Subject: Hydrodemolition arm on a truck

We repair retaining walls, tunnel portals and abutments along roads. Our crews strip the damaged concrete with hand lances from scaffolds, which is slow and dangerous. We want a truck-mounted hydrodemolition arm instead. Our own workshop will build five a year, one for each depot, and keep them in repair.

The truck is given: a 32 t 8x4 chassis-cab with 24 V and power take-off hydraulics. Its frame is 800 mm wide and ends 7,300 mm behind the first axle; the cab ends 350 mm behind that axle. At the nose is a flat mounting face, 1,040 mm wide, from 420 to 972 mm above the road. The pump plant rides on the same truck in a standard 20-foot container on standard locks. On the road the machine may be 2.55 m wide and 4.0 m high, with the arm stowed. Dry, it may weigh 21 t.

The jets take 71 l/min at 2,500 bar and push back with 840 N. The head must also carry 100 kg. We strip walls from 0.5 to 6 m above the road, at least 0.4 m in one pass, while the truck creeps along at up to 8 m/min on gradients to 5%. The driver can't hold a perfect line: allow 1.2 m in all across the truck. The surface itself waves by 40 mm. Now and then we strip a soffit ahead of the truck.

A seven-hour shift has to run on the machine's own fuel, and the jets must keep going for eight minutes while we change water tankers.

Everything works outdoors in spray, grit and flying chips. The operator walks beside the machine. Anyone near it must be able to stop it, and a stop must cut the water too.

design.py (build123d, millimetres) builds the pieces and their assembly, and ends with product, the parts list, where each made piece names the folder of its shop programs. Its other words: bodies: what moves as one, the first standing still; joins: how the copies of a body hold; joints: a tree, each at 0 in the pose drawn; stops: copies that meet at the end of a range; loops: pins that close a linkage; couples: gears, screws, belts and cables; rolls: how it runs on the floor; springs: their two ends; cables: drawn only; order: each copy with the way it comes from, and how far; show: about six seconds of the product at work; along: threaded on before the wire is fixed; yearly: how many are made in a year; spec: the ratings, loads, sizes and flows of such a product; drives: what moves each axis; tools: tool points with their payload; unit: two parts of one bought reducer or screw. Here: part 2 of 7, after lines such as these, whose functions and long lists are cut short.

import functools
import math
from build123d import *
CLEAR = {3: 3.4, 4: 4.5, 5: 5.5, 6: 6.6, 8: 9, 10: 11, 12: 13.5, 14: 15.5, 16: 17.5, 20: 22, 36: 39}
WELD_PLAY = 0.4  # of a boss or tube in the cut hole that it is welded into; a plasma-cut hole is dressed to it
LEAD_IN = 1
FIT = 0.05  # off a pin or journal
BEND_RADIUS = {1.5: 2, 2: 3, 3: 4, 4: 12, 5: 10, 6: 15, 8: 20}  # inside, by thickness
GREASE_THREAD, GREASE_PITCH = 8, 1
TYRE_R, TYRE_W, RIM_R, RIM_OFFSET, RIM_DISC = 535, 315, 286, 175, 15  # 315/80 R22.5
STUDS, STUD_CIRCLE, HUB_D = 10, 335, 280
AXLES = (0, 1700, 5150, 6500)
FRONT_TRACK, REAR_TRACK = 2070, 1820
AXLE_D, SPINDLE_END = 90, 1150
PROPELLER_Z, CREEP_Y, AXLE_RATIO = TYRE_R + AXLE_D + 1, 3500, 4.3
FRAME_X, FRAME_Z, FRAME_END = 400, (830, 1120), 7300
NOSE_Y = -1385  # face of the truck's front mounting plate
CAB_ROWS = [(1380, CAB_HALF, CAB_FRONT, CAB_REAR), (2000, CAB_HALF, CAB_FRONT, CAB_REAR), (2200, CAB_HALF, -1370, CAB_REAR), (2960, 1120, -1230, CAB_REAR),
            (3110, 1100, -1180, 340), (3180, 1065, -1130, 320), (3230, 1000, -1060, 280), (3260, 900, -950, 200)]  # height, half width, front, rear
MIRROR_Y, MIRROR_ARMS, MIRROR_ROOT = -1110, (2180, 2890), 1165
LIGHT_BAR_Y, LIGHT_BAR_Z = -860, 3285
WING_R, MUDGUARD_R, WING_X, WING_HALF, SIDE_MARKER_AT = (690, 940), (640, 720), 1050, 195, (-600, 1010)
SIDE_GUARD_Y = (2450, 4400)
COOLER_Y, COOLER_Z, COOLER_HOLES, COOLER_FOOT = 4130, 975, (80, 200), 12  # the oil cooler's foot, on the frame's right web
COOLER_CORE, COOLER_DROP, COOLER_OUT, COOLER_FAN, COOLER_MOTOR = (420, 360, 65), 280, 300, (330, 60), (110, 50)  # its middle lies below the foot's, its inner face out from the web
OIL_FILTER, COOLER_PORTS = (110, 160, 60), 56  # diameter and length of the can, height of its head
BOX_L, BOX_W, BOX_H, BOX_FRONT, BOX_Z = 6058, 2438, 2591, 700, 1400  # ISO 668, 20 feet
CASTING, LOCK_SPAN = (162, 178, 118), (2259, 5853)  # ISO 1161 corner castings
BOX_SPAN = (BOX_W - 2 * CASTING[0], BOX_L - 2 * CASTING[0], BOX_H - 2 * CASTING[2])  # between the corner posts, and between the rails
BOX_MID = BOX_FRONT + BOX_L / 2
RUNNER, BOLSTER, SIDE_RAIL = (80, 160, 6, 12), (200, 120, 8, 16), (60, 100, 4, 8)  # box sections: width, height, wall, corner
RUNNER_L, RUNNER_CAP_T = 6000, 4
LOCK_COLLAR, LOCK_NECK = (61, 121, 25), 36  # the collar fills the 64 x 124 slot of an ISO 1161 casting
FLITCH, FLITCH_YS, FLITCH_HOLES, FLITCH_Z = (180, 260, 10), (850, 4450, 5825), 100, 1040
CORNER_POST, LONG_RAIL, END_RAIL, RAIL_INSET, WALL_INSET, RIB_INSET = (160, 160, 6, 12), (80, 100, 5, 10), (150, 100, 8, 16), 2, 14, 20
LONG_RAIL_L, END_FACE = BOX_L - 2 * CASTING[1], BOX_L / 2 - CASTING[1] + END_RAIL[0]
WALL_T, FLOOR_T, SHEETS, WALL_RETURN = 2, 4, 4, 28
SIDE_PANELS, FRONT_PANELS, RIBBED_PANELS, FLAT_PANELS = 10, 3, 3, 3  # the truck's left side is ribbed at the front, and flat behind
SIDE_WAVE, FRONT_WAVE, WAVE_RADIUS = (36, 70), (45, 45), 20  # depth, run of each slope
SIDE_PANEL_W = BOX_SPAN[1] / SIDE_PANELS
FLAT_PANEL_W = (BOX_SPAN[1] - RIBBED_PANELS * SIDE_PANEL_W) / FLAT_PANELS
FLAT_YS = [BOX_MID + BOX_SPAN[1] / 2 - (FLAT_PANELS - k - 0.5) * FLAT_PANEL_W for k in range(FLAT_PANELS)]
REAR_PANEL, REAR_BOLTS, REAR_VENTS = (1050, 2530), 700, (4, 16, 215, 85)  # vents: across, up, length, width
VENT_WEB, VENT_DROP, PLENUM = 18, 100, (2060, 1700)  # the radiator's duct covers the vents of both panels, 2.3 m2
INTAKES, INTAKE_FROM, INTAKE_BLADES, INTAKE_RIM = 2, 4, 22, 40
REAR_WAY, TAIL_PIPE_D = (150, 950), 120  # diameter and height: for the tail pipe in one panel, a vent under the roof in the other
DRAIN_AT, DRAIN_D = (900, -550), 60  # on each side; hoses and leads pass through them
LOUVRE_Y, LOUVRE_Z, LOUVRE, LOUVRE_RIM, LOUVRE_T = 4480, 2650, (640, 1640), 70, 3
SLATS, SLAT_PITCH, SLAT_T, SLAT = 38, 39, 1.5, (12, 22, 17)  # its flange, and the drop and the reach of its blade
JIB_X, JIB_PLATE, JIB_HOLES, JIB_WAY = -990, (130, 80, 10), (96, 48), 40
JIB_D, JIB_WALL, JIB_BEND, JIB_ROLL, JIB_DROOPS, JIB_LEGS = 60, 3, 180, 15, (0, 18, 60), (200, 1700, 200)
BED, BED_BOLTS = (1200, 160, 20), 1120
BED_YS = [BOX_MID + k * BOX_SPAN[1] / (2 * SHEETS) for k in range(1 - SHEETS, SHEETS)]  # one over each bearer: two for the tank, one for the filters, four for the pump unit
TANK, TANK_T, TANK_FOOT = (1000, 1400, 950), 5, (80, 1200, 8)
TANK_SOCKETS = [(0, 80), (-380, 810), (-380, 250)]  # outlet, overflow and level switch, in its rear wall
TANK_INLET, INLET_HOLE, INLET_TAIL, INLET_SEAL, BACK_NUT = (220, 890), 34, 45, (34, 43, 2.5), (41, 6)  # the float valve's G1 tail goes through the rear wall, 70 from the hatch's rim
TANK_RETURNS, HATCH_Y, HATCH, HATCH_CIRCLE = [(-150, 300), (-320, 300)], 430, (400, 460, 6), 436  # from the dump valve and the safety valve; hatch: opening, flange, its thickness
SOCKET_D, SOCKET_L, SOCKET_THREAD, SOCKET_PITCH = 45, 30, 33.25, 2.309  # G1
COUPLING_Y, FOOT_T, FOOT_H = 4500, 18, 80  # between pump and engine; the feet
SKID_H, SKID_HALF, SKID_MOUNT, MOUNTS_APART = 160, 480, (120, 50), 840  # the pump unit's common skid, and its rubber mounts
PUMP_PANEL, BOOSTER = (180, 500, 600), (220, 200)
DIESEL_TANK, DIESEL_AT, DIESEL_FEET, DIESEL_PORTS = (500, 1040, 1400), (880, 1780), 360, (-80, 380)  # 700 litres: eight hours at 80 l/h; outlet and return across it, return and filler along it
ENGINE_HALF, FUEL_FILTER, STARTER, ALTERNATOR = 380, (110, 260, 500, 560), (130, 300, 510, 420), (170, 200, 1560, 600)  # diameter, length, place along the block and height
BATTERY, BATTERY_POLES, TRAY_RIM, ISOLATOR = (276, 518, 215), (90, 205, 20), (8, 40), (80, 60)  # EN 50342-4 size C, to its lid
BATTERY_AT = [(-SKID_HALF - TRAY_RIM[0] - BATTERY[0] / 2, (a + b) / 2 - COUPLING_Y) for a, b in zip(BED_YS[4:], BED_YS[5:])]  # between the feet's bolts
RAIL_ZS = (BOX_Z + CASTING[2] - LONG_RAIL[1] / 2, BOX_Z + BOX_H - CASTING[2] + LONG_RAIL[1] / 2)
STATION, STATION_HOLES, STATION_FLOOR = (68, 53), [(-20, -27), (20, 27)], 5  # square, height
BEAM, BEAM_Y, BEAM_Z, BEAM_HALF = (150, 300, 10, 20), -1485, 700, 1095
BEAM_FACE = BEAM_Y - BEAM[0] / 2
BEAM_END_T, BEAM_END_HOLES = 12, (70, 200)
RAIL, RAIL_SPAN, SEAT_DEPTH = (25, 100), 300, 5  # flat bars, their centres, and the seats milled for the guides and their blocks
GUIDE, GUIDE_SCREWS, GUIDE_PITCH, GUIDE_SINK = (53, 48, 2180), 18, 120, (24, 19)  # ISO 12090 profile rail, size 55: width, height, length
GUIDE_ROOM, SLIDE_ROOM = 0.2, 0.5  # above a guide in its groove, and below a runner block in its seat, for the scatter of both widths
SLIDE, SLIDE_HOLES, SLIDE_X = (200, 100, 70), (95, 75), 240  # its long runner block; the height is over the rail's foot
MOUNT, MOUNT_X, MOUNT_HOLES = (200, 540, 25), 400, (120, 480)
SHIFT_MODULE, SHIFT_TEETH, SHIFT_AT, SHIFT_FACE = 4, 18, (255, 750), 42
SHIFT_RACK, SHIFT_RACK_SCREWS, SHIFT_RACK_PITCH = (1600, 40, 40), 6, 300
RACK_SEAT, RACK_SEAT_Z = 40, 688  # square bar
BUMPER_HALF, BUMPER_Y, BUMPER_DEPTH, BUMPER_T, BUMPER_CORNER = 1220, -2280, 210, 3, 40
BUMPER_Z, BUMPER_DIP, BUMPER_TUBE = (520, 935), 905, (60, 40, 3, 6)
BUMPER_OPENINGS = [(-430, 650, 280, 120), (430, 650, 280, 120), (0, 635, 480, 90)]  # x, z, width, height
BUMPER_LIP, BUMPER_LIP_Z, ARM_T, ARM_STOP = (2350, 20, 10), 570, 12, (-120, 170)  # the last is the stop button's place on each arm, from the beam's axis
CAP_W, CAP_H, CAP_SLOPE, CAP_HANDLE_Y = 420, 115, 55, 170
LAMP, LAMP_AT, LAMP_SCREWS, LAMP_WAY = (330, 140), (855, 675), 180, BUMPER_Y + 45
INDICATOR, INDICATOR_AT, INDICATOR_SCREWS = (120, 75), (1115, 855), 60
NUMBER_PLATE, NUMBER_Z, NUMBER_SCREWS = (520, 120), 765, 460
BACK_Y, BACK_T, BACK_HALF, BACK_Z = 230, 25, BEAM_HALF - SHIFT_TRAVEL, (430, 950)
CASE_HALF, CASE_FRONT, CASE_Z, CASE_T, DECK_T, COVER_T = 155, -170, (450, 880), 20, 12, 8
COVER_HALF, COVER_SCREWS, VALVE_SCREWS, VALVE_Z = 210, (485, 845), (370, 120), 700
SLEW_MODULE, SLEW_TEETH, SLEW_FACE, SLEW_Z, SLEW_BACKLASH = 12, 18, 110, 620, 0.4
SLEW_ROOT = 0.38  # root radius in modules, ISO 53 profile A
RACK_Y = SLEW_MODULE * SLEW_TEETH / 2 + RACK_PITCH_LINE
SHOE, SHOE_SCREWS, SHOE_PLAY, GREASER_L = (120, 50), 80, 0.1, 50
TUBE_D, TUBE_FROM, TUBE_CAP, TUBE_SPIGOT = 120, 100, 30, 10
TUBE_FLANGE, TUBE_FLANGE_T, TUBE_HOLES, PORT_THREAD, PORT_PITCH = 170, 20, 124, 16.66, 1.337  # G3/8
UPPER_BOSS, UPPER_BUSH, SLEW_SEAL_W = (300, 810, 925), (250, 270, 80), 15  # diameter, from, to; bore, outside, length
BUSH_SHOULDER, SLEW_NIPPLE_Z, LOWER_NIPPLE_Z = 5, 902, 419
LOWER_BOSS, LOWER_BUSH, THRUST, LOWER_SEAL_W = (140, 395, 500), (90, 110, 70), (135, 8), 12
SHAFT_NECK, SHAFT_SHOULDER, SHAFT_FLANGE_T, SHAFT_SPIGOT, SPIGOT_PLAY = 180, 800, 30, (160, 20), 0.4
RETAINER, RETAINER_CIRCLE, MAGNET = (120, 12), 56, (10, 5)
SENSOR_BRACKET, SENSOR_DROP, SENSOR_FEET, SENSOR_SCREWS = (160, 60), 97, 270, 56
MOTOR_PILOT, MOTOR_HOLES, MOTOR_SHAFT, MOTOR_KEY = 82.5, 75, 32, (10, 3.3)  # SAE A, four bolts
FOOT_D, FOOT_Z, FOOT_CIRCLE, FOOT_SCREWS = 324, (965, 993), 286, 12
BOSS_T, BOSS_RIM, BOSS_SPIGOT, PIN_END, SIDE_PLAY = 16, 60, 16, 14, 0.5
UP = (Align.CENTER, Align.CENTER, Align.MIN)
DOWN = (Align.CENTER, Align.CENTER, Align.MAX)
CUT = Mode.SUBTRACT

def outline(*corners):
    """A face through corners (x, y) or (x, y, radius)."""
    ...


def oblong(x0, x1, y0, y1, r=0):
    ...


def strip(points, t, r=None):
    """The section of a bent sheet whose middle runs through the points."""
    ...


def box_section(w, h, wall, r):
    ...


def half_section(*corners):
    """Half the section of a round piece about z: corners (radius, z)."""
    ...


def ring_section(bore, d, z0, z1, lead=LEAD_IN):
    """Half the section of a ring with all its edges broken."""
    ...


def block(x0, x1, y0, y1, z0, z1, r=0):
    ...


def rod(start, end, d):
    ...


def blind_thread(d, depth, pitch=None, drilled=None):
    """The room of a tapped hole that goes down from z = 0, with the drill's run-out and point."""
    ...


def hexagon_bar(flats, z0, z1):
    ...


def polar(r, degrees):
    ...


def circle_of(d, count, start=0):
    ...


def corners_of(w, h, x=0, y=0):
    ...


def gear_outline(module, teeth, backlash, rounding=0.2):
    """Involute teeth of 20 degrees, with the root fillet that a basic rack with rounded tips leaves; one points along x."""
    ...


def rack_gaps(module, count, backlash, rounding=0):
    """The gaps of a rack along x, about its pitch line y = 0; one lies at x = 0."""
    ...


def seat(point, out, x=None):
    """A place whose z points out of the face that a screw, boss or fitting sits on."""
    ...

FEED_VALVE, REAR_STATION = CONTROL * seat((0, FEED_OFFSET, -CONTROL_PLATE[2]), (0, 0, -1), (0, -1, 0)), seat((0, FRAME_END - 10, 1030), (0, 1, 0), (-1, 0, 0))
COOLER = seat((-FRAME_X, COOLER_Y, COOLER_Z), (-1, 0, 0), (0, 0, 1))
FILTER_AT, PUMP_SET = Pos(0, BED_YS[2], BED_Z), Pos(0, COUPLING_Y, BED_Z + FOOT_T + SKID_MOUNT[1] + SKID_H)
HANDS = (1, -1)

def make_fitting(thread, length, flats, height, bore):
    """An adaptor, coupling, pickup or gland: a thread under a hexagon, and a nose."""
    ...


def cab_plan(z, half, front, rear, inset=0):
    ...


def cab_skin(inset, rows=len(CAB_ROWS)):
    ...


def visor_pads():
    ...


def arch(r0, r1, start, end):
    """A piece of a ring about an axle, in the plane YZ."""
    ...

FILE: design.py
def make_mudguard(width):
    with BuildPart() as guard:
        extrude(arch(*MUDGUARD_R, 0, 180), amount=width / 2, both=True)
        fillet(guard.edges().filter_by(GeomType.CIRCLE).filter_by(lambda e: e.radius > MUDGUARD_R[0] + 1), 40)
        add(rod((20 - width / 2, 0, 0), (width / 2 - 20, 0, 0), 2 * MUDGUARD_R[1] - 40), mode=CUT)
        add(block(-width, width, -674, 674, 0, 1000), mode=Mode.INTERSECT)
    return guard.part


def make_sun_visor():
    with BuildPart() as visor:
        loft([cab_plan(2935, 1150, -1390, -500), cab_plan(3040, 1150, -1340, -500), cab_plan(3150, 1110, -1220, -500)], ruled=True)
        add(cab_skin(-8), mode=CUT)
        add(block(-1300, 1300, -1000, 0, 2900, 3200), mode=CUT)
        add(visor_pads(), mode=CUT)
        add([block(x - 150, x + 150, -1345, -1235, 3000, 3130, 30) for x in (-870, 870)])  # pods
        add([block(x - 60, x + 60, -1365, -1300, 3020, 3085, 15) for x in (-880, 880)])  # marker lamps
        add([rod((x, -1360, 2955), (x, -1388, 2955), 20) for x in (-480, 0, 480)])  # screws
        add([rod((x, -1340, z), (x, -1349, z), 16) for hand in HANDS for x, z in corners_of(210, 50, hand * 870, 3065)])
        add([rod((-800, -1330, 2965), (-880, -1500, 2900), 24), block(-990, -780, -1560, -1470, 2770, 2915, 35)])  # kerb mirror
    return visor.part


def make_mirror():
    with BuildPart() as mirror_head:
        add(block(130, 345, -60, 60, 2220, 2855, 45))
        for z, toward in zip(MIRROR_ARMS, (2260, 2815)):
            add(block(0, 230, -22, 22, z - 18, z + 18))
            add(block(180, 230, -22, 22, z, toward))
        add(block(120, 360, -70, 70, 2420, 2428) - block(140, 335, -52, 52, 2400, 2440), mode=CUT)  # seam above the wide-angle glass
    return mirror_head.part


def make_light_bar():
    with BuildPart() as bar:
        add(block(-850, 850, -90, 90, -15, 0))
        add([block(x - 40, x + 40, -70, 70, CAB_ROWS[-1][0] - LIGHT_BAR_Z, -10) for x in (-700, 700)])
    return bar.part


def make_roof_lamp(width, framed=False):
    with BuildPart() as lamp:
        Box(width, 160, 100, align=UP)
        fillet(lamp.edges().filter_by(lambda e: e.center().Z > 1), 14 if framed else 28)
        if framed:
            extrude(Plane.XZ.offset(80) * oblong(20 - width / 2, width / 2 - 20, 14, 82, 10), amount=-8, mode=CUT)
    return lamp.part


def make_chassis():
    """Frame, engine, gearbox, springs and axle housings."""
    with BuildPart() as chassis:
        for hand in HANDS:
            add(block(hand * (FRAME_X - 80), hand * FRAME_X, NOSE_Y + 180, FRAME_END, *FRAME_Z))
            add(block(hand * (FRAME_X - 80), hand * FRAME_X, NOSE_Y + 20, NOSE_Y + 300, 620, 960))
            add([block(hand * (FRAME_X - 80), hand * FRAME_X, y - 50, y + 50, FRAME_Z[1] - 10, CAB_ROWS[0][0]) for y in (-1100, 200)])  # cab mounts
            for y in AXLES:  # leaf springs
                extrude(Plane.YZ.offset(hand * (FRAME_X - 40)) * outline((y - 650, 840), (y - 150, 560), (y + 150, 560), (y + 650, 840), (y + 560, 840), (y, 680), (y - 560, 840)), amount=35, both=True)
            add(block(hand * (FRAME_X - 10), hand * 855, -40, 40, 1100, 1300))  # stays of wings and mudguards
            for y, reach in zip(AXLES[1:], (865, 570, 570)):
                add(block(hand * (FRAME_X - 10), hand * reach, y - 500, y - 440, 980, 1040))
        add(block(-520, 520, NOSE_Y, NOSE_Y + 40, 420, 972))
        add(block(-70, 70, NOSE_Y, NOSE_Y + 40, 860, 920), mode=CUT)  # way for hoses
        add(block(10 - FRAME_X, -FRAME_X - 300, 1000, 1400, 800, 1100))  # batteries
        add([block(10 - FRAME_X, FRAME_X - 10, y - 50, y + 50, 900, 1100) for y in (1200, 2600, CREEP_Y - 200, 4500, 5825, FRAME_END - 60)])
        add(block(-330, 330, -1000, 500, 620, 1330, 60))  # engine
        add(rod((0, 450, 830), (0, 1450, 830), 520))  # gearbox
        add(rod((0, 1400, 830), (0, CREEP_Y - 440, PROPELLER_Z), 100))
        add(block(-1150, 1150, FRAME_END - 100, FRAME_END, 480, 600))  # rear underrun bar
        add([block(x - 30, x + 30, FRAME_END - 90, FRAME_END - 10, 590, 840) for x in (-360, 360)])
        for y in AXLES[:2]:
            add(block(-850, 850, y - 55, y + 55, TYRE_R - 65, TYRE_R + 65))
            add(rod((-SPINDLE_END, y, TYRE_R), (SPINDLE_END, y, TYRE_R), AXLE_D))
        for y in AXLES[2:]:
            add(rod((-619, y, TYRE_R), (619, y, TYRE_R), 170))
            add(rod((0, y - 200, TYRE_R), (0, y + 200, TYRE_R), 440))
            add(rod((-700, y, TYRE_R), (700, y, TYRE_R), AXLE_D + 0.2), mode=CUT)
        add(rod((0, CREEP_Y, PROPELLER_Z), (0, AXLES[3] + 101, PROPELLER_Z), AXLE_D + 0.2), mode=CUT)
        add(block(-300, 300, CREEP_Y - 450, CREEP_Y, 400, 900), mode=CUT)
        add([rod((x, NOSE_Y, z), (x, NOSE_Y + 40, z), 16) for x, z in mount_bolts()], mode=CUT)
        add([rod((hand * FRAME_X, y, FLITCH_Z), (hand * (FRAME_X - 40), y, FLITCH_Z), 16) for hand, y in flitch_bolts()], mode=CUT)
        add([COOLER * rod((x, y, 0), (x, y, -40), 12) for x, y in corners_of(*COOLER_HOLES)], mode=CUT)
        add([REAR_STATION * rod((x, y, 0), (x, y, -16), 4) for x, y in STATION_HOLES], mode=CUT)
    return chassis.part


def mount_bolts():
    return [p for hand in HANDS for p in corners_of(*MOUNT_HOLES, hand * MOUNT_X, BEAM_Z)]


def flitch_bolts():
    return [(hand, y + k * FLITCH_HOLES / 2) for hand in HANDS for y in FLITCH_YS for k in HANDS]


def make_creep_drive():
    """Split-shaft gearbox with its oil motor and a spring-applied brake."""
    with BuildPart() as drive:
        add(block(-200, 200, -450, 0, -170, 900 - PROPELLER_Z))
        fillet(drive.edges().filter_by(Axis.Y), 50)
        add(rod((-120, -10, 150), (-120, 260, 150), 150))
        add(rod((-120, 260, 150), (-120, 340, 150), 180))
        add(rod((0, -201, 0), (0, 0, 0), AXLE_D + 0.2), mode=CUT)
    return drive.part


def make_propeller_shaft():
    with BuildPart() as shaft:
        add(rod((0, -200, 0), (0, AXLES[3] + 100 - CREEP_Y, 0), AXLE_D))
        add([rod((0, y, 0), (0, y + 110, 0), 140) for y in (1, AXLES[2] - CREEP_Y - 311)])  # joints
    return shaft.part


def wheel_studs(z0, z1):
    return [Pos(x, y) * s for x, y in circle_of(STUD_CIRCLE, STUDS) for s in (rod((0, 0, z0), (0, 0, z1 + 36), 22), hexagon_bar(32, z1, z1 + 28))]


def make_front_hub():
    face = FRONT_TRACK / 2 + RIM_OFFSET - RIM_DISC
    with BuildPart() as hub:
        revolve(half_section((AXLE_D / 2 + 0.1, 851), (205, 851), (205, face), (HUB_D / 2, face), (HUB_D / 2, face + 25), (90, face + 50), (0, face + 50), (0, SPINDLE_END + 1), (AXLE_D / 2 + 0.1, SPINDLE_END + 1)), Axis.Z)
        add(wheel_studs(face - 5, face + RIM_DISC))
    return hub.part


def make_axle_shaft():
    face = REAR_TRACK / 2 - RIM_DISC
    with BuildPart() as shaft:
        revolve(half_section((0, 0), (AXLE_D / 2, 0), (AXLE_D / 2, 620), (205, 620), (205, face), (HUB_D / 2, face), (HUB_D / 2, 1170, 30), (0, 1170)), Axis.Z)
        add(wheel_studs(face - 5, face + 2 * RIM_DISC))
        mirror(about=Plane.XY)
    return shaft.part


@functools.cache
def make_rim():
    """22.5 x 9.00; its disc lies toward +z."""
    with BuildPart() as rim:
        revolve(half_section((HUB_D / 2, RIM_OFFSET), (215, RIM_OFFSET), (272, 95), (280, 130), (300, 130), (300, 118), (RIM_R, 118), (RIM_R, -118), (300, -118), (300, -130), (272, -130), (266, 80),
                             (208, RIM_OFFSET - RIM_DISC), (HUB_D / 2, RIM_OFFSET - RIM_DISC)), Axis.Z)
        with Locations((0, 0, 60)):
            with PolarLocations(STUD_CIRCLE / 2, STUDS):
                Cylinder(13, 150, align=UP, mode=CUT)
            with PolarLocations(240, STUDS, 18):
                Cylinder(20, 150, align=UP, mode=CUT)  # hand holes
    return rim.part


def make_twin_rim():
    """Two rims, disc to disc."""
    with BuildPart() as twin:
        add([Rot(turn, 0, 0) * Pos(0, 0, -RIM_OFFSET) * make_rim() for turn in (0, 180)])
    return twin.part


@functools.cache
def make_tyre():
    half = TYRE_W / 2
    tread = [p for z in (-84, -28, 28, 84) for p in ((TYRE_R, z - 7), (TYRE_R - 14, z - 5), (TYRE_R - 14, z + 5), (TYRE_R, z + 7))]
    with BuildPart() as tyre:
        revolve(half_section((RIM_R, -118), (304, -118), (370, -half, 100), (470, -half, 200), (TYRE_R, 15 - half, 25), *tread, (TYRE_R, half - 15, 25), (470, half, 200), (370, half, 100), (304, 118), (RIM_R, 118)), Axis.Z)
    return tyre.part


def make_side_tank(length):
    """Fuel, exhaust box or oil, strapped to the frame."""
    with BuildPart() as tank:
        extrude(Plane.XZ * oblong(-350, 350, -300, 300, 140), amount=length / 2, both=True)
        for y in (-0.3 * length, 0.3 * length):
            extrude(Plane.XZ.offset(y) * oblong(-356, 356, -306, 306, 146), amount=30, both=True)
            add(block(-400, -300, y - 30, y + 30, 60, 240))
        add(block(-400, -388, -0.3 * length - 60, 0.3 * length + 60, 55, 330))  # bears on the frame's web
        add(rod((180, 0, 280), (180, 0, 340), 110))
    return tank.part


def make_oil_cooler():
    """Its fan blows outward through the core, and its filter hangs in front."""
    (high, wide, thick), (fan, shroud), (d, can, head), ledge = COOLER_CORE, COOLER_FAN, OIL_FILTER, -COOLER_DROP + COOLER_CORE[0] / 2
    with BuildPart() as cooler:
        extrude(oblong(ledge - 40, COOLER_HOLES[0] / 2 + 25, -wide / 2, wide / 2, 10), amount=COOLER_FOOT)
        with GridLocations(*COOLER_HOLES, 2, 2):
            Hole(CLEAR[12] / 2)
        add([block(ledge - 40, ledge, hand * (wide / 2 - 10), hand * (wide / 2 - 40), 0, COOLER_OUT) for hand in HANDS])  # arms
        with Locations((-COOLER_DROP, 0, COOLER_OUT)):
            Box(high, wide, thick, align=UP)
            Cylinder(fan / 2, shroud, align=DOWN)
            Cylinder(COOLER_MOTOR[0] / 2, shroud + COOLER_MOTOR[1], align=DOWN)
        with BuildSketch(Plane.XY.offset(COOLER_OUT + thick)), Locations((-COOLER_DROP, 0)), GridLocations(0, 20, 1, 17):  # fins between its bars
            Rectangle(high - 80, 12)
        extrude(amount=-5, mode=CUT)
        with Locations(Pos(-COOLER_DROP, -(wide + d) / 2 - 5, COOLER_OUT + thick / 2) * Rot(0, 90, 0)):
            Box(d, d + 10, head)
            Cylinder(d / 2 - 2, can + head / 2, align=DOWN)
    return cooler.part


def make_side_guard():
    half = (SIDE_GUARD_Y[1] - SIDE_GUARD_Y[0]) / 2
    with BuildPart() as guard:
        add([block(810, 840, -half, half, z, z + 110, 8) for z in (490, 890)])
        for y in (50 - half, half - 50):
            add(block(770, 815, y - 25, y + 25, 500, 990))
            add(block(0, 800, y - 25, y + 25, 900, 980))
    return guard.part


# ---------------------------------------------------------------- subframe, container and what it holds


def make_box_tube(section, length):
    with BuildPart() as tube:
        extrude(box_section(*section), amount=length / 2, both=True)
    return tube.part


def make_bolster():
    with BuildPart() as bolster:
        extrude(box_section(*BOLSTER), amount=BOX_W / 2, both=True)
        add([rod((0, 0, hand * LOCK_SPAN[0] / 2), (0, BOLSTER[1], hand * LOCK_SPAN[0] / 2), CLEAR[36] + 1) for hand in HANDS], mode=CUT)
    return bolster.part


def make_flitch_plate():
    """Ties a runner to the truck's frame."""
    with BuildPart() as plate:
        extrude(oblong(-FLITCH[0] / 2, FLITCH[0] / 2, -50, FLITCH[1] - 50, 20), amount=FLITCH[2])
        with GridLocations(FLITCH_HOLES, 0, 2, 1):
            Hole(CLEAR[16] / 2)
    return plate.part


def make_twist_lock():
    """Screw-down type: it is lifted and turned across the casting's slot, and the nut draws its square neck back into the collar."""
    with BuildPart() as lock:
        add(rod((0, 0, -50), (0, 0, 28), 36))
        with BuildSketch(Plane.XY.offset(10)):
            RectangleRounded(LOCK_NECK + 0.5, LOCK_NECK + 0.5, 7)
        extrude(amount=18)
        extrude(Plane.XZ * outline((-48, 28), (48, 28), (48, 40), (15, 75), (-15, 75), (-48, 40)), amount=27, both=True)
    return lock.part


def make_runner_cap():
    """Shuts the spray out of a runner."""
    w, h, wall, r = RUNNER
    with BuildPart() as cap:
        with BuildSketch():
            RectangleRounded(w - wall, h - wall, r - wall / 2)
        extrude(amount=RUNNER_CAP_T)
    return cap.part


def make_lock_collar():
    """Welded to a bolster and dressed flush, it takes the container's braking and cornering forces."""
    with BuildPart() as collar:
        with BuildSketch():
            RectangleRounded(*LOCK_COLLAR[:2], 16)
            RectangleRounded(LOCK_NECK + 2, LOCK_NECK + 2, 5, mode=CUT)
        extrude(amount=LOCK_COLLAR[2])
    return collar.part


def lock_points():
    return corners_of(*LOCK_SPAN, 0, BOX_MID)


def make_corner_casting(hand):
    """About the middle of its slot; its outer side lies toward hand * x, its outer end toward -y."""
    out, end = (BOX_W - LOCK_SPAN[0]) / 2, (BOX_L - LOCK_SPAN[1]) / 2
    with BuildPart() as casting:
        add(block(hand * out, hand * (out - CASTING[0]), -end, CASTING[1] - end, 0, CASTING[2]))
        add(block(-62, 62, -62, 62, 28, 100), mode=CUT)
        extrude(oblong(-32, 32, -62, 62, 8), amount=30, mode=CUT)
        extrude(Plane.YZ * oblong(-40, 40, 38, 89, 25), amount=hand * out, mode=CUT)
        extrude(Plane.XZ * oblong(-31, 31, 30, 98, 30), amount=end, mode=CUT)
    return casting.part


def make_end_rail(holes=(), thread=0, way=0):
    """Along z; holes (y, z) are tapped in its face toward +x, and a hose's way goes through it."""
    with BuildPart() as rail:
        extrude(box_section(*END_RAIL), amount=BOX_SPAN[0] / 2, both=True)
        for y, z in holes:
            add(rod((0, y, z), (END_RAIL[0], y, z), thread), mode=CUT)
        if way:
            add(rod((-END_RAIL[0], 0, -JIB_X), (END_RAIL[0], 0, -JIB_X), way), mode=CUT)
    return rail.part


def jib_rail_holes():
    return corners_of(*JIB_HOLES[::-1], 0, -JIB_X)


def rear_rail_holes():
    return [(0, hand * BOX_SPAN[0] / 4 + k * REAR_BOLTS / 2) for hand in HANDS for k in HANDS]


def make_jib_rail():
    return make_end_rail(jib_rail_holes(), 8, JIB_WAY)


def make_rear_rail():
    return make_end_rail(rear_rail_holes(), 8)


def make_floor_plate():
    with BuildPart() as plate:
        Box(BOX_W - 2 * (RIB_INSET + SIDE_WAVE[0] + 4), BOX_SPAN[1] / SHEETS, FLOOR_T, align=UP)
        with Locations(*[(hand * DRAIN_AT[0], DRAIN_AT[1]) for hand in HANDS]):
            Hole(DRAIN_D / 2)
    return plate.part


def make_roof_sheet():
    with BuildPart() as sheet:
        Box(BOX_W - 2 * (WALL_INSET + 10), LONG_RAIL_L / SHEETS, WALL_T, align=UP)
    return sheet.part


def make_bed_plate():
    with BuildPart() as plate:
        Box(*BED, align=UP)
        with GridLocations(BED_BOLTS, 0, 2, 1):
            Hole(16 / 2)
    return plate.part


def make_ribbed_panel(width, wave):
    """Two corrugations; z = 0 is the face of its crests."""
    (depth, run), pitch, crest = wave, width / 2, -WALL_T / 2
    flat = pitch / 2 - run
    valleys = [(mid + x, z) for mid in (-pitch / 2, pitch / 2) for x, z in ((-flat / 2 - run, crest), (-flat / 2, crest - depth), (flat / 2, crest - depth), (flat / 2 + run, crest))]
    with BuildPart() as panel:
        extrude(Plane.XZ * strip([(-width / 2, crest), *valleys, (width / 2, crest)], WALL_T, WAVE_RADIUS), amount=BOX_SPAN[2] / 2, both=True)
    return panel.part


def make_side_panel():
    return make_ribbed_panel(SIDE_PANEL_W, SIDE_WAVE)


def make_front_panel():
    return make_ribbed_panel(BOX_SPAN[0] / FRONT_PANELS, FRONT_WAVE)


def make_tray(width, height):
    """A flat panel whose upright edges are folded toward -z."""
    half, face = (width - WALL_T) / 2, -WALL_T / 2
    with BuildPart() as tray:
        extrude(Plane.XZ * strip([(-half, -WALL_RETURN), (-half, face), (half, face), (half, -WALL_RETURN)], WALL_T), amount=height / 2, both=True)
    return tray.part


def make_flat_panel():
    return make_tray(FLAT_PANEL_W, BOX_SPAN[2])


def make_louvre_panel():
    with BuildPart() as panel:
        add(make_flat_panel())
        with BuildSketch(), Locations((LOUVRE_Y - FLAT_YS[1], LOUVRE_Z - BOX_Z - BOX_H / 2)):
            RectangleRounded(LOUVRE[0] - LOUVRE_RIM, LOUVRE[1] - LOUVRE_RIM, 10)
        extrude(amount=-WALL_T, mode=CUT)
    return panel.part


def rear_panel_holes():
    return corners_of(REAR_BOLTS, RAIL_ZS[1] - RAIL_ZS[0])


def make_rear_panel():
    """Unbolted, it lets the pump set out."""
    across, up, length, width = REAR_VENTS
    with BuildPart() as panel:
        add(make_tray(*REAR_PANEL))
        with BuildSketch():
            with Locations((0, -VENT_DROP)), GridLocations(length + VENT_WEB, width + VENT_WEB, across, up):
                RectangleRounded(length, width, 12)
            with Locations(*rear_panel_holes()):
                Circle(CLEAR[8] / 2)
            with Locations((0, REAR_WAY[1])):
                Circle(REAR_WAY[0] / 2)
        extrude(amount=-WALL_T, mode=CUT)
    return panel.part


def make_service_door():
    half, high = FLAT_PANEL_W / 2, BOX_SPAN[2] / 2
    with BuildPart() as door:
        add(block(-half, half, -high, high, -40, 0))
        extrude(oblong(50 - half, half - 50, 50 - high, high - 50) - oblong(60 - half, -5, 60 - high, high - 60) - oblong(5, half - 60, 60 - high, high - 60), amount=-12, mode=CUT)
        add(block(30, 66, -900, -680, -4, 12, 5))  # handle
        add([block(hand * (half - 100), hand * (half - 15), y - 45, y + 45, -14, 10, 4) for hand in HANDS for y in (-850, 850)])  # hinges
    return door.part


def make_intake_louvre():
    """Lets in the air for the engine and its radiator."""
    half, high, pitch = SIDE_PANEL_W, BOX_SPAN[2] / 2, (BOX_SPAN[2] - 2 * INTAKE_RIM) / INTAKE_BLADES
    with BuildPart() as louvre:
        extrude(oblong(-half, half, -high, high) - oblong(INTAKE_RIM - half, half - INTAKE_RIM, INTAKE_RIM - high, high - INTAKE_RIM), amount=-SIDE_WAVE[0])
        blade = outline((-25, -1), (-22, -1), (25, 1 - SIDE_WAVE[0]), (22, 1 - SIDE_WAVE[0]))
        extrude([Plane.YZ * Pos((k - (INTAKE_BLADES - 1) / 2) * pitch, 0) * blade for k in range(INTAKE_BLADES)], amount=half - INTAKE_RIM / 2, both=True)
    return louvre.part


def make_louvre_frame():
    with BuildPart() as frame:
        with BuildSketch():
            RectangleRounded(*LOUVRE, 15)
            RectangleRounded(LOUVRE[0] - 2 * LOUVRE_RIM, LOUVRE[1] - 2 * LOUVRE_RIM, 10, mode=CUT)
        extrude(amount=LOUVRE_T)
    return frame.part


def make_louvre_slat():
    with BuildPart() as slat:
        extrude(Plane.YZ * strip([(SLAT[0], SLAT_T / 2), (0, SLAT_T / 2), (-SLAT[1], SLAT[2])], SLAT_T), amount=LOUVRE[0] / 2 - LOUVRE_RIM + 25, both=True)
    return slat.part


def make_jib_plate():
    with BuildPart() as plate:
        with BuildSketch():
            RectangleRounded(*JIB_PLATE[:2], 12)
        extrude(amount=JIB_PLATE[2])
        Hole((JIB_D + WELD_PLAY) / 2)
        with GridLocations(*JIB_HOLES, 2, 2):
            Hole(CLEAR[8] / 2)
    return plate.part


def jib_corners():
    """Its centre line: out from the wall along z, then drooping toward -y."""
    corners = [Vector(0, 0, 2)]
    for droop, leg in zip(JIB_DROOPS, JIB_LEGS):
        out, down = polar(leg, droop)
        corners.append(corners[-1] + Vector(0, -down, out))
    return corners


def make_bent_bar(corners, radius, d, wall=0):
    with BuildPart() as bar:
        with BuildLine() as path:
            FilletPolyline(*corners, radius=radius)
        with BuildSketch(Plane(corners[0], z_dir=Vector(corners[1]) - Vector(corners[0]))):
            Circle(d / 2)
            if wall:
                Circle(d / 2 - wall, mode=CUT)
        sweep(path=path.wire())
    return bar.part


def make_hose_jib():
    return make_bent_bar(jib_corners(), JIB_BEND, JIB_D, JIB_WALL)


def tank_line():
    half = (TANK[0] - TANK_T) / 2
    return [(-half, TANK[2]), (-half, TANK_T / 2), (half, TANK_T / 2), (half, TANK[2])]


def make_tank_shell():
    """Floor and sides of the 1,300 litre water tank."""
    with BuildPart() as shell:
        extrude(Plane.XZ * strip(tank_line(), TANK_T), amount=TANK[1] / 2, both=True)
    return shell.part


def make_tank_front():
    r = BEND_RADIUS[TANK_T] + TANK_T
    with BuildPart() as end:
        extrude(outline((-TANK[0] / 2, 0, r), (TANK[0] / 2, 0, r), (TANK[0] / 2, TANK[2]), (-TANK[0] / 2, TANK[2])), amount=TANK_T)
    return end.part


def make_tank_rear():
    with BuildPart() as end:
        add(make_tank_front())
        with Locations(*TANK_SOCKETS):
            Hole((SOCKET_D + WELD_PLAY) / 2)
        with Locations(TANK_INLET):
            Hole(INLET_HOLE / 2)
    return end.part


def make_tank_lid():
    with BuildPart() as lid:
        with BuildSketch():
            RectangleRounded(TANK[0] + 20, TANK[1] + 26, 10)
        extrude(amount=TANK_T)
        with Locations(*TANK_RETURNS):
            Hole((SOCKET_D + WELD_PLAY) / 2)
        with Locations((TANK_INLET[0], HATCH_Y)):
            Hole(HATCH[0] / 2)
            with Locations(*circle_of(HATCH_CIRCLE, 6)):
                Hole(6 / 2)
    return lid.part

def make_tank_hatch():
    opening, flange, t = HATCH
    with BuildPart() as hatch:
        revolve(half_section((opening / 2 - 4, 0), (flange / 2, 0), (flange / 2, t), (opening / 2, t), (opening / 2, 40), (40, 40), (40, 70), (15, 70), (15, 36), (opening / 2 - 4, 36)), Axis.Z)
        with Locations(*circle_of(HATCH_CIRCLE, 6)):
            Hole(CLEAR[6] / 2)
    return hatch.part


def make_float_valve():
    """It is held through the hatch, without turning, while its back nut is tightened outside. Its float hangs toward -y."""
    with BuildPart() as valve:
        add(make_fitting(SOCKET_THREAD, INLET_TAIL, 46, 90, 24))
        add(rod((0, -15, 80), (0, -130, 270), 8))
        with Locations((0, -130, 270)):
            Sphere(60)
    return valve.part


def make_tank_foot():
    with BuildPart() as foot:
        with BuildSketch():
            RectangleRounded(TANK_FOOT[1], TANK_FOOT[0], 10)
        extrude(amount=TANK_FOOT[2])
        with GridLocations(BED_BOLTS, 0, 2, 1):
            Hole(CLEAR[16] / 2)
    return foot.part


def make_tank_socket():
    with BuildPart() as socket:
        Cylinder(SOCKET_D / 2, SOCKET_L, align=UP)
        chamfer(socket.edges().filter_by(GeomType.CIRCLE), LEAD_IN)
        Hole(SOCKET_THREAD / 2)
    return socket.part


def make_machine_foot():
    """A cross foot on a bed plate."""
    with BuildPart() as foot:
        Box(BED[0], 120, FOOT_T, align=UP)
        with GridLocations(BED_BOLTS, 0, 2, 1):
            Hole(CLEAR[16] / 2)
    return foot.part


def diesel_feet():
    return [Pos(hand * DIESEL_FEET / 2, 0) * Rot(0, 0, 90) for hand in HANDS]


def make_diesel_tank():
    """For the pump's engine: a cock at the foot of its rear wall, and a gauge on the same wall; filler, breather and return on top."""
    (width, length, height), (x, y), wall = DIESEL_TANK, DIESEL_PORTS, 3
    with BuildPart() as tank:
        extrude(Pos(0, 0, FOOT_T) * oblong(-width / 2, width / 2, -length / 2, length / 2, 40), amount=height)
        extrude(Pos(0, 0, FOOT_T + wall) * oblong(wall - width / 2, width / 2 - wall, wall - length / 2, length / 2 - wall, 40 - wall), amount=height - 2 * wall, mode=CUT)
        with Locations(*diesel_feet()):
            add(make_machine_foot())
        for place, d in ((seat((x, length / 2, FOOT_H), (0, 1, 0)), 36), (Pos(x, y, FOOT_T + height), 30), (Pos(0, -y, FOOT_T + height), 50), (Pos(0, 0, FOOT_T + height), 90)):
            with Locations(place):
                Cylinder(d / 2, SOCKET_L, align=UP)
                Cylinder(min(d, 50) / 5, 2 * SOCKET_L, mode=CUT)
        add(block(x - 8, x + 90, length / 2 + 8, length / 2 + 22, FOOT_H + 16, FOOT_H + 24))  # the cock's lever
        add(block(-10, 10, length / 2, length / 2 + 16, 200, height - 100))  # sight gauge
    return tank.part


def make_pump_skid():
    """It keeps pump and engine in line, and has a tray for each starter battery."""
    front, rear, (rim, depth) = BED_YS[3] - COUPLING_Y - 100, 2050, TRAY_RIM
    with BuildPart() as skid:
        add([block(hand * (SKID_HALF - 120), hand * SKID_HALF, front, rear, -SKID_H, 0) for hand in HANDS])
        add([block(-SKID_HALF, SKID_HALF, y - 60, y + 60, -SKID_H, 0) for y in (-650, -100, 450, 1650, rear - 60)])
        with Locations(*BATTERY_AT):
            Box(BATTERY[0] + 2 * rim, BATTERY[1] + 2 * rim, depth + rim, align=DOWN)
            Box(*BATTERY[:2], depth, align=DOWN, mode=CUT)
    return skid.part


def make_battery_strap():
    (_, length, height), (rim, depth) = BATTERY, TRAY_RIM
    with BuildPart() as strap:
        extrude(Plane.YZ * (oblong(-length / 2 - rim / 2, length / 2 + rim / 2, depth, height + rim / 2) - oblong(-length / 2, length / 2, 0, height)), amount=20, both=True)
    return strap.part


def make_starter_battery():
    """Its plus pole lies toward -y."""
    x, y, height = BATTERY_POLES
    with BuildPart() as battery:
        with BuildSketch():
            RectangleRounded(*BATTERY[:2], 10)
        extrude(amount=BATTERY[2])
        with Locations(*[(x, hand * y, BATTERY[2]) for hand in HANDS]):
            Cylinder(9, height, align=UP)
    return battery.part


def make_battery_isolator():
    with BuildPart() as isolator:
        Box(ISOLATOR[0], *ISOLATOR[:2], align=UP)
        fillet(isolator.edges().filter_by(Axis.Z), 8)
        with Locations((0, 0, ISOLATOR[1])):
            Cylinder(20, 10, align=UP)
            Box(60, 12, 35, align=UP)
    return isolator.part


def make_engine_machine(d, length):
    """The starter or the alternator, along x, on its bracket; its terminal looks along z."""
    with BuildPart() as machine:
        add(rod((-length / 2, 0, d / 2 + 10), (length / 2, 0, d / 2 + 10), d))
        chamfer(machine.edges().filter_by(GeomType.CIRCLE), 8)
        Box(length / 2, d / 2, d / 2, align=UP)
        Cylinder(12, d + 30, align=UP)
    return machine.part


def make_fuel_filter():
    """With its water trap and hand primer; feed and return meet the engine in its head."""
    d, length = FUEL_FILTER[:2]
    with BuildPart() as trap:
        Box(d + 20, d, 50, align=(Align.MIN, Align.CENTER, Align.CENTER))
        with Locations((d / 2 + 15, 0)):
            Cylinder(d / 2 - 2, length, align=DOWN)
            Cylinder(16, 60, align=UP)
        fillet(trap.edges().group_by(Axis.Z)[0], 25)
    return trap.part


def make_pump_engine():
    """Six cylinders in line, with silencer, tail pipe, and a radiator that is ducted to the rear panels."""
    x, z, end = -BOX_SPAN[0] / 4, BOX_Z + BOX_H / 2 + REAR_WAY[1] - PUMP_SET.position.Z, BOX_MID + END_FACE + 40 - COUPLING_Y
    with BuildPart() as engine:
        add(block(-ENGINE_HALF, ENGINE_HALF, 300, 1750, 0, 850))
        fillet(engine.edges().filter_by(Axis.Y), 80)
        add(block(-220, 220, 350, 1700, 800, 1150, 60))
        add(rod((0, 0, 450), (0, 350, 450), 640))  # flywheel housing
        add(block(-700, 700, 1850, 2080, 0, 1650))
        add(rod((0, 1700, 800), (0, 1860, 800), 900))
        add(rod((0, 500, 1550), (0, 1600, 1550), 420))
        add(rod((0, 1000, 1100), (0, 1000, 1400), 130))
        add(make_bent_bar([(0, 1400, 1550), (x, 1400, z), (x, end, z)], 180, TAIL_PIPE_D, 2))
        with BuildSketch(Plane.XZ.offset(-2080)), Locations((0, 825)):
            Rectangle(*PLENUM)
        extrude(amount=COUPLING_Y + 2080 - BOX_MID - END_FACE)
        with BuildSketch(Plane.XZ.offset(-2085)), Locations((0, 825)):
            Rectangle(PLENUM[0] - 10, PLENUM[1] - 10)
        extrude(amount=-200, mode=CUT)
    return engine.part


def make_water_pump():
    """Three plungers, with the inlet and the dump valve on the fluid end."""
    with BuildPart() as pump:
        add(block(-350, 350, -750, 0, 0, 750))
        fillet(pump.edges().filter_by(Axis.Y), 80)
        add([rod((-300, y, 450), (-600, y, 450), 130) for y in (-580, -380, -180)])
        add(block(-800, -580, -700, -60, 320, 580, 20))
        add(rod((-690, -380, 560), (-690, -380, 800), 110))
    return pump.part


def make_booster_pump():
    """Driven from the pump's gearing; it draws along z, and delivers toward +x."""
    d, length = BOOSTER
    with BuildPart() as booster:
        revolve(half_section((0, 0), (60, 0), (60, length - 110), (d / 2, length - 110, 20), (d / 2, length - 30, 20), (30, length - 30), (30, length), (0, length)), Axis.Z)
        add(rod((0, 0, length - 70), (d / 2 + 30, 0, length - 70), 46))
    return booster.part


def make_pump_panel():
    """Its door lies toward +x."""
    with BuildPart() as panel:
        Box(*PUMP_PANEL, align=(Align.MAX, Align.CENTER, Align.CENTER))
        add([rod((0, y, z), (-16, y, z), 4) for y, z in STATION_HOLES], mode=CUT)
    return panel.part


def make_water_filter():
    """Two bag filters on one manifold."""
    with BuildPart() as pair:
        revolve(half_section((0, 0), (110, 0), (110, 800), (130, 800), (130, 840), (60, 880), (0, 880)), Axis.Z)
    with BuildPart() as filters:
        add([Pos(hand * 200, 0, FOOT_H) * pair.part for hand in HANDS])
        add([make_machine_foot(), block(-260, 260, -60, 60, 0, FOOT_H + 10)])
    return filters.part


# ---------------------------------------------------------------- front beam and bumper


def shift_rack_screws():
    """Along the rack, and below its pitch line."""
    return [((k - (SHIFT_RACK_SCREWS - 1) / 2) * SHIFT_RACK_PITCH, SHIFT_MODULE - SHIFT_RACK[2] + 16) for k in range(SHIFT_RACK_SCREWS)]


SHIFT_RACK_AT = seat((SHIFT_AT[0], BEAM_FACE - RACK_SEAT, SHIFT_AT[1] - SHIFT_MODULE * SHIFT_TEETH / 2), (0, -1, 0), (1, 0, 0))


def make_beam():
    with BuildPart() as beam:
        extrude(Plane.YZ * box_section(*BEAM), amount=BEAM_HALF - BEAM_END_T, both=True)
    return beam.part


def guide_screws():
    return [((k - (GUIDE_SCREWS - 1) / 2) * GUIDE_PITCH, 0) for k in range(GUIDE_SCREWS)]


def make_rail():
    """Its groove is milled after welding; the guide is screwed down against the lower flank, which holds it straight. z = 0 is the groove's floor."""
    with BuildPart() as rail:
        add(block(-BEAM_HALF, BEAM_HALF, -RAIL[1] / 2, RAIL[1] / 2, SEAT_DEPTH - RAIL[0], SEAT_DEPTH))
        with Locations((0, GUIDE_ROOM / 2)):
            Box(2 * BEAM_HALF, GUIDE[0] + GUIDE_ROOM, SEAT_DEPTH, align=UP, mode=CUT)
        with Locations(*guide_screws()):
            Hole(14 / 2)
    return rail.part


def guide_section(grow=0):
    half, top = GUIDE[0] / 2 + grow, GUIDE[1] + grow
    flank = [(half, 0), (half, 16), (half - 6, 22), (half - 6, 28), (half, 34), (half, top - 6), (half - 6, top)]
    return Plane.YZ * outline(*flank, *[(-y, z) for y, z in flank[::-1]])


def make_shift_guide():
    with BuildPart() as guide:
        extrude(guide_section(), amount=GUIDE[2] / 2, both=True)
        with Locations(*[(x, y, GUIDE[1]) for x, y in guide_screws()]):
            CounterBoreHole(CLEAR[14] / 2, GUIDE_SINK[0] / 2, GUIDE_SINK[1])
    return guide.part


def make_slide_block():
    """A ball runner block, with a scraper and a lubricator on each end."""
    length, width, height = SLIDE
    with BuildPart() as runner:
        add(block(20 - length / 2, length / 2 - 20, -width / 2, width / 2, 12, height))
        add(block(-length / 2, length / 2, 2 - width / 2, width / 2 - 2, 12, height - 2 * SEAT_DEPTH))
        extrude(guide_section(FIT), amount=length, both=True, mode=CUT)
        add([rod((x, y, height), (x, y, height - 19), 12) for x, y in corners_of(*SLIDE_HOLES)], mode=CUT)
    return runner.part


def make_rack_seat():
    """Its holes are drilled from the guides' grooves, which sets the mesh."""
    with BuildPart() as bar:
        Box(SHIFT_RACK[0], RACK_SEAT, RACK_SEAT)
        with Locations(*[(x, y + SHIFT_RACK_AT.position.Z - RACK_SEAT_Z) for x, y in shift_rack_screws()]):
            Hole(10 / 2)
    return bar.part


def make_beam_end():
    with BuildPart() as end:
        with BuildSketch():
            RectangleRounded(BEAM[0] - BEAM[2], BEAM[1] - BEAM[2], BEAM[3])
        extrude(amount=BEAM_END_T)
        with GridLocations(*BEAM_END_HOLES, 2, 2):
            Hole(12 / 2)
    return end.part


def make_flat_bar(length, width, height):
    with BuildPart() as bar:
        Box(length, width, height)
    return bar.part


def make_mounting_plate():
    with BuildPart() as plate:
        with BuildSketch():
            RectangleRounded(*MOUNT[:2], 20)
        extrude(amount=MOUNT[2])
        with GridLocations(*MOUNT_HOLES, 2, 2):
            Hole(CLEAR[16] / 2)
    return plate.part


SHIFT_GAPS, SHIFT_BACKLASH, RACK_SINK_D = 125, 0.4, 22.4


def make_shift_rack():
    length, width, height = SHIFT_RACK
    with BuildPart() as rack:
        extrude(oblong(-length / 2, length / 2, SHIFT_MODULE - height, SHIFT_MODULE), amount=width)
        extrude(rack_gaps(SHIFT_MODULE, SHIFT_GAPS, SHIFT_BACKLASH), amount=width, mode=CUT)
        with Locations(*[(x, y, width) for x, y in shift_rack_screws()]):
            CounterSinkHole(CLEAR[10] / 2, RACK_SINK_D / 2, counter_sink_angle=90)
    return rack.part


def lamp_screws():
    return [(hand * LAMP_AT[0] + k * LAMP_SCREWS / 2, LAMP_AT[1] + LAMP[1] / 2 + 18) for hand in HANDS for k in HANDS]


def indicator_screws():
    return [(hand * INDICATOR_AT[0] + k * INDICATOR_SCREWS / 2, INDICATOR_AT[1]) for hand in HANDS for k in HANDS]


def number_screws():
    return [(hand * NUMBER_SCREWS / 2, NUMBER_Z) for hand in HANDS]


def make_bumper_face():
    half, dip = BUMPER_HALF - BUMPER_T / 2, BUMPER_HALF - CAP_W
    with BuildPart() as face:
        plan = strip([(-half, BUMPER_DEPTH), (-half, BUMPER_T / 2), (half, BUMPER_T / 2), (half, BUMPER_DEPTH)], BUMPER_T, BUMPER_CORNER)
        extrude(Pos(0, 0, BUMPER_Z[0]) * plan, amount=BUMPER_Z[1] - BUMPER_Z[0])
        extrude(Plane.XZ * outline((-dip, BUMPER_Z[1]), (30 - dip, BUMPER_DIP, 30), (dip - 30, BUMPER_DIP, 30), (dip, BUMPER_Z[1])), amount=-BUMPER_T, mode=CUT)
        with BuildSketch(Plane.XZ):
            for x, z, w, h in BUMPER_OPENINGS + [(hand * LAMP_AT[0], LAMP_AT[1], LAMP[0] + 2, LAMP[1] + 2) for hand in HANDS]:
                with Locations((x, z)):
                    RectangleRounded(w, h, 20)
            with Locations(*lamp_screws(), *indicator_screws(), *number_screws()):
                Circle(CLEAR[6] / 2)
            with Locations(*[(hand * INDICATOR_AT[0], INDICATOR_AT[1]) for hand in HANDS]):
                Circle(6)
        extrude(amount=-BUMPER_T, mode=CUT)
    return face.part


def flap(width, angle, length, flare, t):
    """A bend and the flange beyond it, hanging from the edge y = 0 of a sheet whose underside is z = 0; the flange widens by flare at each end."""
    r = BEND_RADIUS[t]
    bend = Solid.revolve(oblong(-width / 2, width / 2, 0, t).rotate(Axis.X, 90), angle, Axis((0, 0, -r), (-1, 0, 0)))
    flange = Solid.extrude(outline((-width / 2, 0), (width / 2, 0), (width / 2 + flare, length), (-width / 2 - flare, length)), (0, 0, t))
    return [bend, flange.rotate(Axis((0, 0, -r), (-1, 0, 0)), angle)]


def make_bumper_cap():
    """The hipped top of each raised end; its rim stands on z = 0."""
    r, (c, s) = BEND_RADIUS[BUMPER_T], polar(1, CAP_SLOPE)
    length = (CAP_H - BUMPER_T - r * (1 - c)) / s
    run = r * s + length * c + BUMPER_T / 2
    half, top = CAP_W / 2 - run, CAP_H - BUMPER_T
    with BuildPart() as cap:
        add(block(-half, half, run, BUMPER_DEPTH, top, CAP_H))
        add([Pos(0, run, top) * Rot(0, 0, 180) * part for part in flap(2 * half - 6, CAP_SLOPE, length, length * c + 4, BUMPER_T)])
        for hand in HANDS:
            add([Pos(hand * half, BUMPER_DEPTH, top) * Rot(0, 0, -90 * hand) * part for part in flap(2 * (BUMPER_DEPTH - run - 3), CAP_SLOPE, length, length * c + 4, BUMPER_T)])
        add(block(-CAP_W, CAP_W, BUMPER_DEPTH, 3 * BUMPER_DEPTH, -10, 2 * CAP_H), mode=CUT)
    return cap.part


def make_bumper_arm():
    """Carries the bumper, and is the carriage's end stop."""
    front, rear = BUMPER_Y + BUMPER_T - BEAM_Y, BEAM[0] / 2 - 5
    low, high = BUMPER_Z[0] - BEAM_Z, BUMPER_DIP - BEAM_Z + 10
    with BuildPart() as arm:
        extrude(outline((rear, 240, 20), (-190, 240, 20), (-190, -165, 20), (front + 300, -165, 60), (front + 90, high, 20), (front, high), (front, low - 8), (front + 250, -270, 100), (rear, -270, 20)), amount=ARM_T)
        with GridLocations(*BEAM_END_HOLES, 2, 2):
            Hole(CLEAR[12] / 2)
        with Locations(ARM_STOP), GridLocations(*[2 * v for v in STATION_HOLES[1]], 2, 2):  # a station takes two of them, on either side of the truck
            Hole(4 / 2)
        with Locations((LAMP_WAY - BEAM_Y, LAMP_AT[1] - BEAM_Z)):
            Hole(8)
    return arm.part


def make_headlamp():
    with BuildPart() as lamp:
        extrude(oblong(-LAMP[0] / 2, LAMP[0] / 2, -LAMP[1] / 2, LAMP[1] / 2, 20), amount=BUMPER_T + 12)
        fillet(lamp.edges().group_by(Axis.Z)[-1], 8)
        extrude(oblong(-LAMP[0] / 2 - 5, LAMP[0] / 2 + 5, -LAMP[1] / 2 - 5, LAMP[1] / 2 + 30, 20), amount=-70)
        add([block(x - 1.5, x + 1.5, -LAMP[1], LAMP[1], BUMPER_T + 9, 30) for x in (-55, 55)], mode=CUT)
        add([rod((k * LAMP_SCREWS / 2, LAMP[1] / 2 + 18, 0), (k * LAMP_SCREWS / 2, LAMP[1] / 2 + 18, -16), 6) for k in HANDS], mode=CUT)
    return lamp.part


def make_indicator():
    with BuildPart() as lamp:
        Box(*INDICATOR, 24, align=UP)
        fillet(lamp.edges().filter_by(lambda e: e.center().Z > 1), 9)
        add([rod((k * INDICATOR_SCREWS / 2, 0, 0), (k * INDICATOR_SCREWS / 2, 0, 14), 6) for k in HANDS], mode=CUT)
    return lamp.part


def make_number_plate():
    with BuildPart() as plate:
        with BuildSketch():
            RectangleRounded(*NUMBER_PLATE, 10)
        extrude(amount=2)
        with GridLocations(NUMBER_SCREWS, 0, 2, 1):
            Hole(CLEAR[6] / 2)
    return plate.part




def slide_points():
    return corners_of(2 * SLIDE_X, RAIL_SPAN, 0, BEAM_Z)


def slide_seat(x, z, inset=0):
    """Open toward the plate's edge; its upper flank locates the block."""
    return Pos(x, z) * oblong(inset - SLIDE[0] / 2 - 20, SLIDE[0] / 2 + 20 - inset, inset - SLIDE[1] / 2 - SLIDE_ROOM, SLIDE[1] / 2 + FIT - inset, max(12 - inset, 1))


def shoe_screws():
    return [(hand * SHOE_SCREWS / 2, SLEW_Z) for hand in HANDS]


def make_carriage_back():
    with BuildPart() as back:
        extrude(oblong(-BACK_HALF, BACK_HALF, *BACK_Z, 15), amount=BACK_T)
        extrude([slide_seat(*point) for point in slide_points()], amount=SEAT_DEPTH, mode=CUT)
        with Locations(*slide_points()), GridLocations(*SLIDE_HOLES, 2, 2):
            Hole(CLEAR[12] / 2)
        with Locations(SHIFT_AT):
            Hole(MOTOR_PILOT / 2 + FIT)
            with GridLocations(MOTOR_HOLES, MOTOR_HOLES, 2, 2):
                Hole(12 / 2)
        with Locations(*shoe_screws()):
            Hole(CLEAR[10] / 2)
    return back.part


def make_carriage_side():
    with BuildPart() as wall:
        extrude(oblong(CASE_FRONT, BACK_Y, *CASE_Z), amount=CASE_T)
        with Locations((RACK_Y, SLEW_Z)):
            Hole(TUBE_D / 2 + FIT)
            with GridLocations(TUBE_HOLES, TUBE_HOLES, 2, 2):
                Hole(16 / 2)
        with Locations((0, SLEW_Z)):
            Hole(GREASE_THREAD / 2)
        add([seat((CASE_FRONT, z, CASE_T / 2), (-1, 0, 0)) * blind_thread(10, 20) for z in COVER_SCREWS], mode=CUT)
    return wall.part


def make_carriage_deck(boss, sensor):
    half = CASE_HALF + CASE_T - 8
    with BuildPart() as deck:
        extrude(outline((-half, BACK_Y), (-half, CASE_FRONT, 10), (half, CASE_FRONT, 10), (half, BACK_Y)), amount=DECK_T)
        Hole((boss + WELD_PLAY) / 2)
        if sensor:
            with GridLocations(SENSOR_FEET - 40, 0, 2, 1):
                Hole(6 / 2)
    return deck.part


def cover_screws():
    return [(hand * (CASE_HALF + CASE_T / 2), z) for hand in HANDS for z in COVER_SCREWS]


def make_carriage_cover():
    with BuildPart() as cover:
        extrude(oblong(-COVER_HALF, COVER_HALF, CASE_Z[0] - DECK_T, CASE_Z[1] + DECK_T, 40), amount=COVER_T)
        with Locations(*cover_screws()):
            Hole(CLEAR[10] / 2)
        with Locations(*corners_of(*VALVE_SCREWS, 0, VALVE_Z)):
            Hole(8 / 2)
    return cover.part


def make_turned_ring(bore, d, length, lead=LEAD_IN):
    with BuildPart() as ring:
        revolve(ring_section(bore, d, 0, length, lead), Axis.Z)
    return ring.part


def upper_boss_section():
    """Half of it; the bush stands on the shoulder in its lower end."""
    a, b, lip, length = UPPER_BUSH[1] / 2, UPPER_BOSS[0] / 2, UPPER_BUSH[0] / 2 + 4, UPPER_BOSS[2] - UPPER_BOSS[1]
    return half_section((lip, 1), (lip + 1, 0), (b - 1, 0), (b, 1), (b, length - 1), (b - 1, length), (a + 1, length), (a, length - 1), (a, BUSH_SHOULDER), (lip, BUSH_SHOULDER))


def make_upper_boss():
    with BuildPart() as boss:
        revolve(upper_boss_section(), Axis.Z)
        add(rod((0, 0, SLEW_NIPPLE_Z - UPPER_BOSS[1]), (0, -UPPER_BOSS[0], SLEW_NIPPLE_Z - UPPER_BOSS[1]), GREASE_THREAD), mode=CUT)
    return boss.part


def make_lower_boss():
    with BuildPart() as boss:
        revolve(ring_section(LOWER_BUSH[1], LOWER_BOSS[0], 0, LOWER_BOSS[2] - LOWER_BOSS[1]), Axis.Z)
        add(rod((0, 0, LOWER_NIPPLE_Z - LOWER_BOSS[1]), (0, -LOWER_BOSS[0], LOWER_NIPPLE_Z - LOWER_BOSS[1]), GREASE_THREAD), mode=CUT)
    return boss.part


PRESS = 0.1  # on the outside of a bronze bush; its bore is turned larger by as much, and closes to size when it is pressed in


def make_upper_bush():
    return make_turned_ring(UPPER_BUSH[0] + PRESS, UPPER_BUSH[1] + PRESS, UPPER_BUSH[2])


def make_lower_bush():
    a, b, length = (LOWER_BUSH[0] + PRESS) / 2, (LOWER_BUSH[1] + PRESS) / 2, LOWER_BUSH[2]
    with BuildPart() as bush:
        revolve(half_section((a, 1 - length), (a + 1, -length), (b - 1, -length), (b, 1 - length), (b, 0), (THRUST[0] / 2, 0), (THRUST[0] / 2, THRUST[1]), (a + 2, THRUST[1]), (a, THRUST[1] - 2)), Axis.Z)
    return bush.part


SHAFT_END, GAP_RUN_OUT = LOWER_BOSS[1] - SIDE_PLAY, 55


def slew_shaft_profile():
    low, neck, tip, high, spigot = LOWER_BUSH[0] / 2 - FIT, SHAFT_NECK / 2, SLEW_MODULE * (SLEW_TEETH + 2) / 2, UPPER_BUSH[0] / 2 - FIT, (SHAFT_SPIGOT[0] - SPIGOT_PLAY) / 2
    thrust, z0, z1 = LOWER_BOSS[2] + THRUST[1], SLEW_Z - SLEW_FACE / 2, SLEW_Z + SLEW_FACE / 2
    rim, under, top = FOOT_D / 2, FOOT_Z[0] - SHAFT_FLANGE_T, FOOT_Z[0] + SHAFT_SPIGOT[1]
    return [(0, SHAFT_END), (low - 2, SHAFT_END), (low, SHAFT_END + 2), (low, thrust), (neck, thrust), (neck, z0 - 2), (neck + 2, z0), (tip, z0), (tip, z1), (neck, z1 + GAP_RUN_OUT), (neck, SHAFT_SHOULDER - 66),
            (high, SHAFT_SHOULDER), (high, under - 5), (high + 5, under), (rim, under), (rim, FOOT_Z[0]), (spigot, FOOT_Z[0]), (spigot, top - 2), (spigot - 2, top), (0, top)]


def foot_screws():
    return circle_of(FOOT_CIRCLE, FOOT_SCREWS, 180 / FOOT_SCREWS)


def make_slew_shaft():
    """The column's journals and the flange that it is bolted to, with the pinion cut between the journals."""
    with BuildPart() as shaft:
        revolve(half_section(*slew_shaft_profile()), Axis.Z)
        with BuildSketch(Plane.XY.offset(SLEW_Z - SLEW_FACE / 2)):
            Circle(SLEW_MODULE * SLEW_TEETH)
            add(gear_outline(SLEW_MODULE, SLEW_TEETH, SLEW_BACKLASH, SLEW_ROOT), mode=CUT)
        extrude(amount=SLEW_FACE + GAP_RUN_OUT, mode=CUT)
        add([seat((x, y, SHAFT_END), (0, 0, -1)) * blind_thread(12, 24) for x, y in circle_of(RETAINER_CIRCLE, 3)], mode=CUT)
        add([rod((x, y, FOOT_Z[0]), (x, y, FOOT_Z[0] - SHAFT_FLANGE_T), 16) for x, y in foot_screws()], mode=CUT)
    return shaft.part


def make_retainer():
    with BuildPart() as disc:
        Cylinder(RETAINER[0] / 2, RETAINER[1], align=UP)
        Cylinder(MAGNET[0] / 2 + FIT, MAGNET[1], align=UP, mode=CUT)
        with Locations(*circle_of(RETAINER_CIRCLE, 3)):
            Hole(CLEAR[12] / 2)
    return disc.part


def make_sensor_bracket():
    half, t = SENSOR_BRACKET[0] / 2, BUMPER_T
    with BuildPart() as bracket:
        line = [(-SENSOR_FEET / 2, -t / 2), (-half - 5, -t / 2), (-half - 5, -SENSOR_DROP - t / 2), (half + 5, -SENSOR_DROP - t / 2), (half + 5, -t / 2), (SENSOR_FEET / 2, -t / 2)]
        extrude(Plane.XZ * strip(line, t), amount=SENSOR_BRACKET[1] / 2, both=True)
        with GridLocations(SENSOR_FEET - 40, 0, 2, 1), Locations((0, 0)):
            Hole(CLEAR[6] / 2)
        with GridLocations(SENSOR_SCREWS, 0, 2, 1):
            Hole(CLEAR[6] / 2)
        Hole(6)
    return bracket.part


def make_sensor(height):
    """A sealed angle sensor or inclinometer with two ears."""
    with BuildPart() as sensor:
        with BuildSketch():
            SlotOverall(SENSOR_SCREWS + 18, 40)
        extrude(amount=10)
        Cylinder(16, height, align=UP)
        with GridLocations(SENSOR_SCREWS, 0, 2, 1):
            Hole((6 if height > 25 else CLEAR[6]) / 2)
    return sensor.part
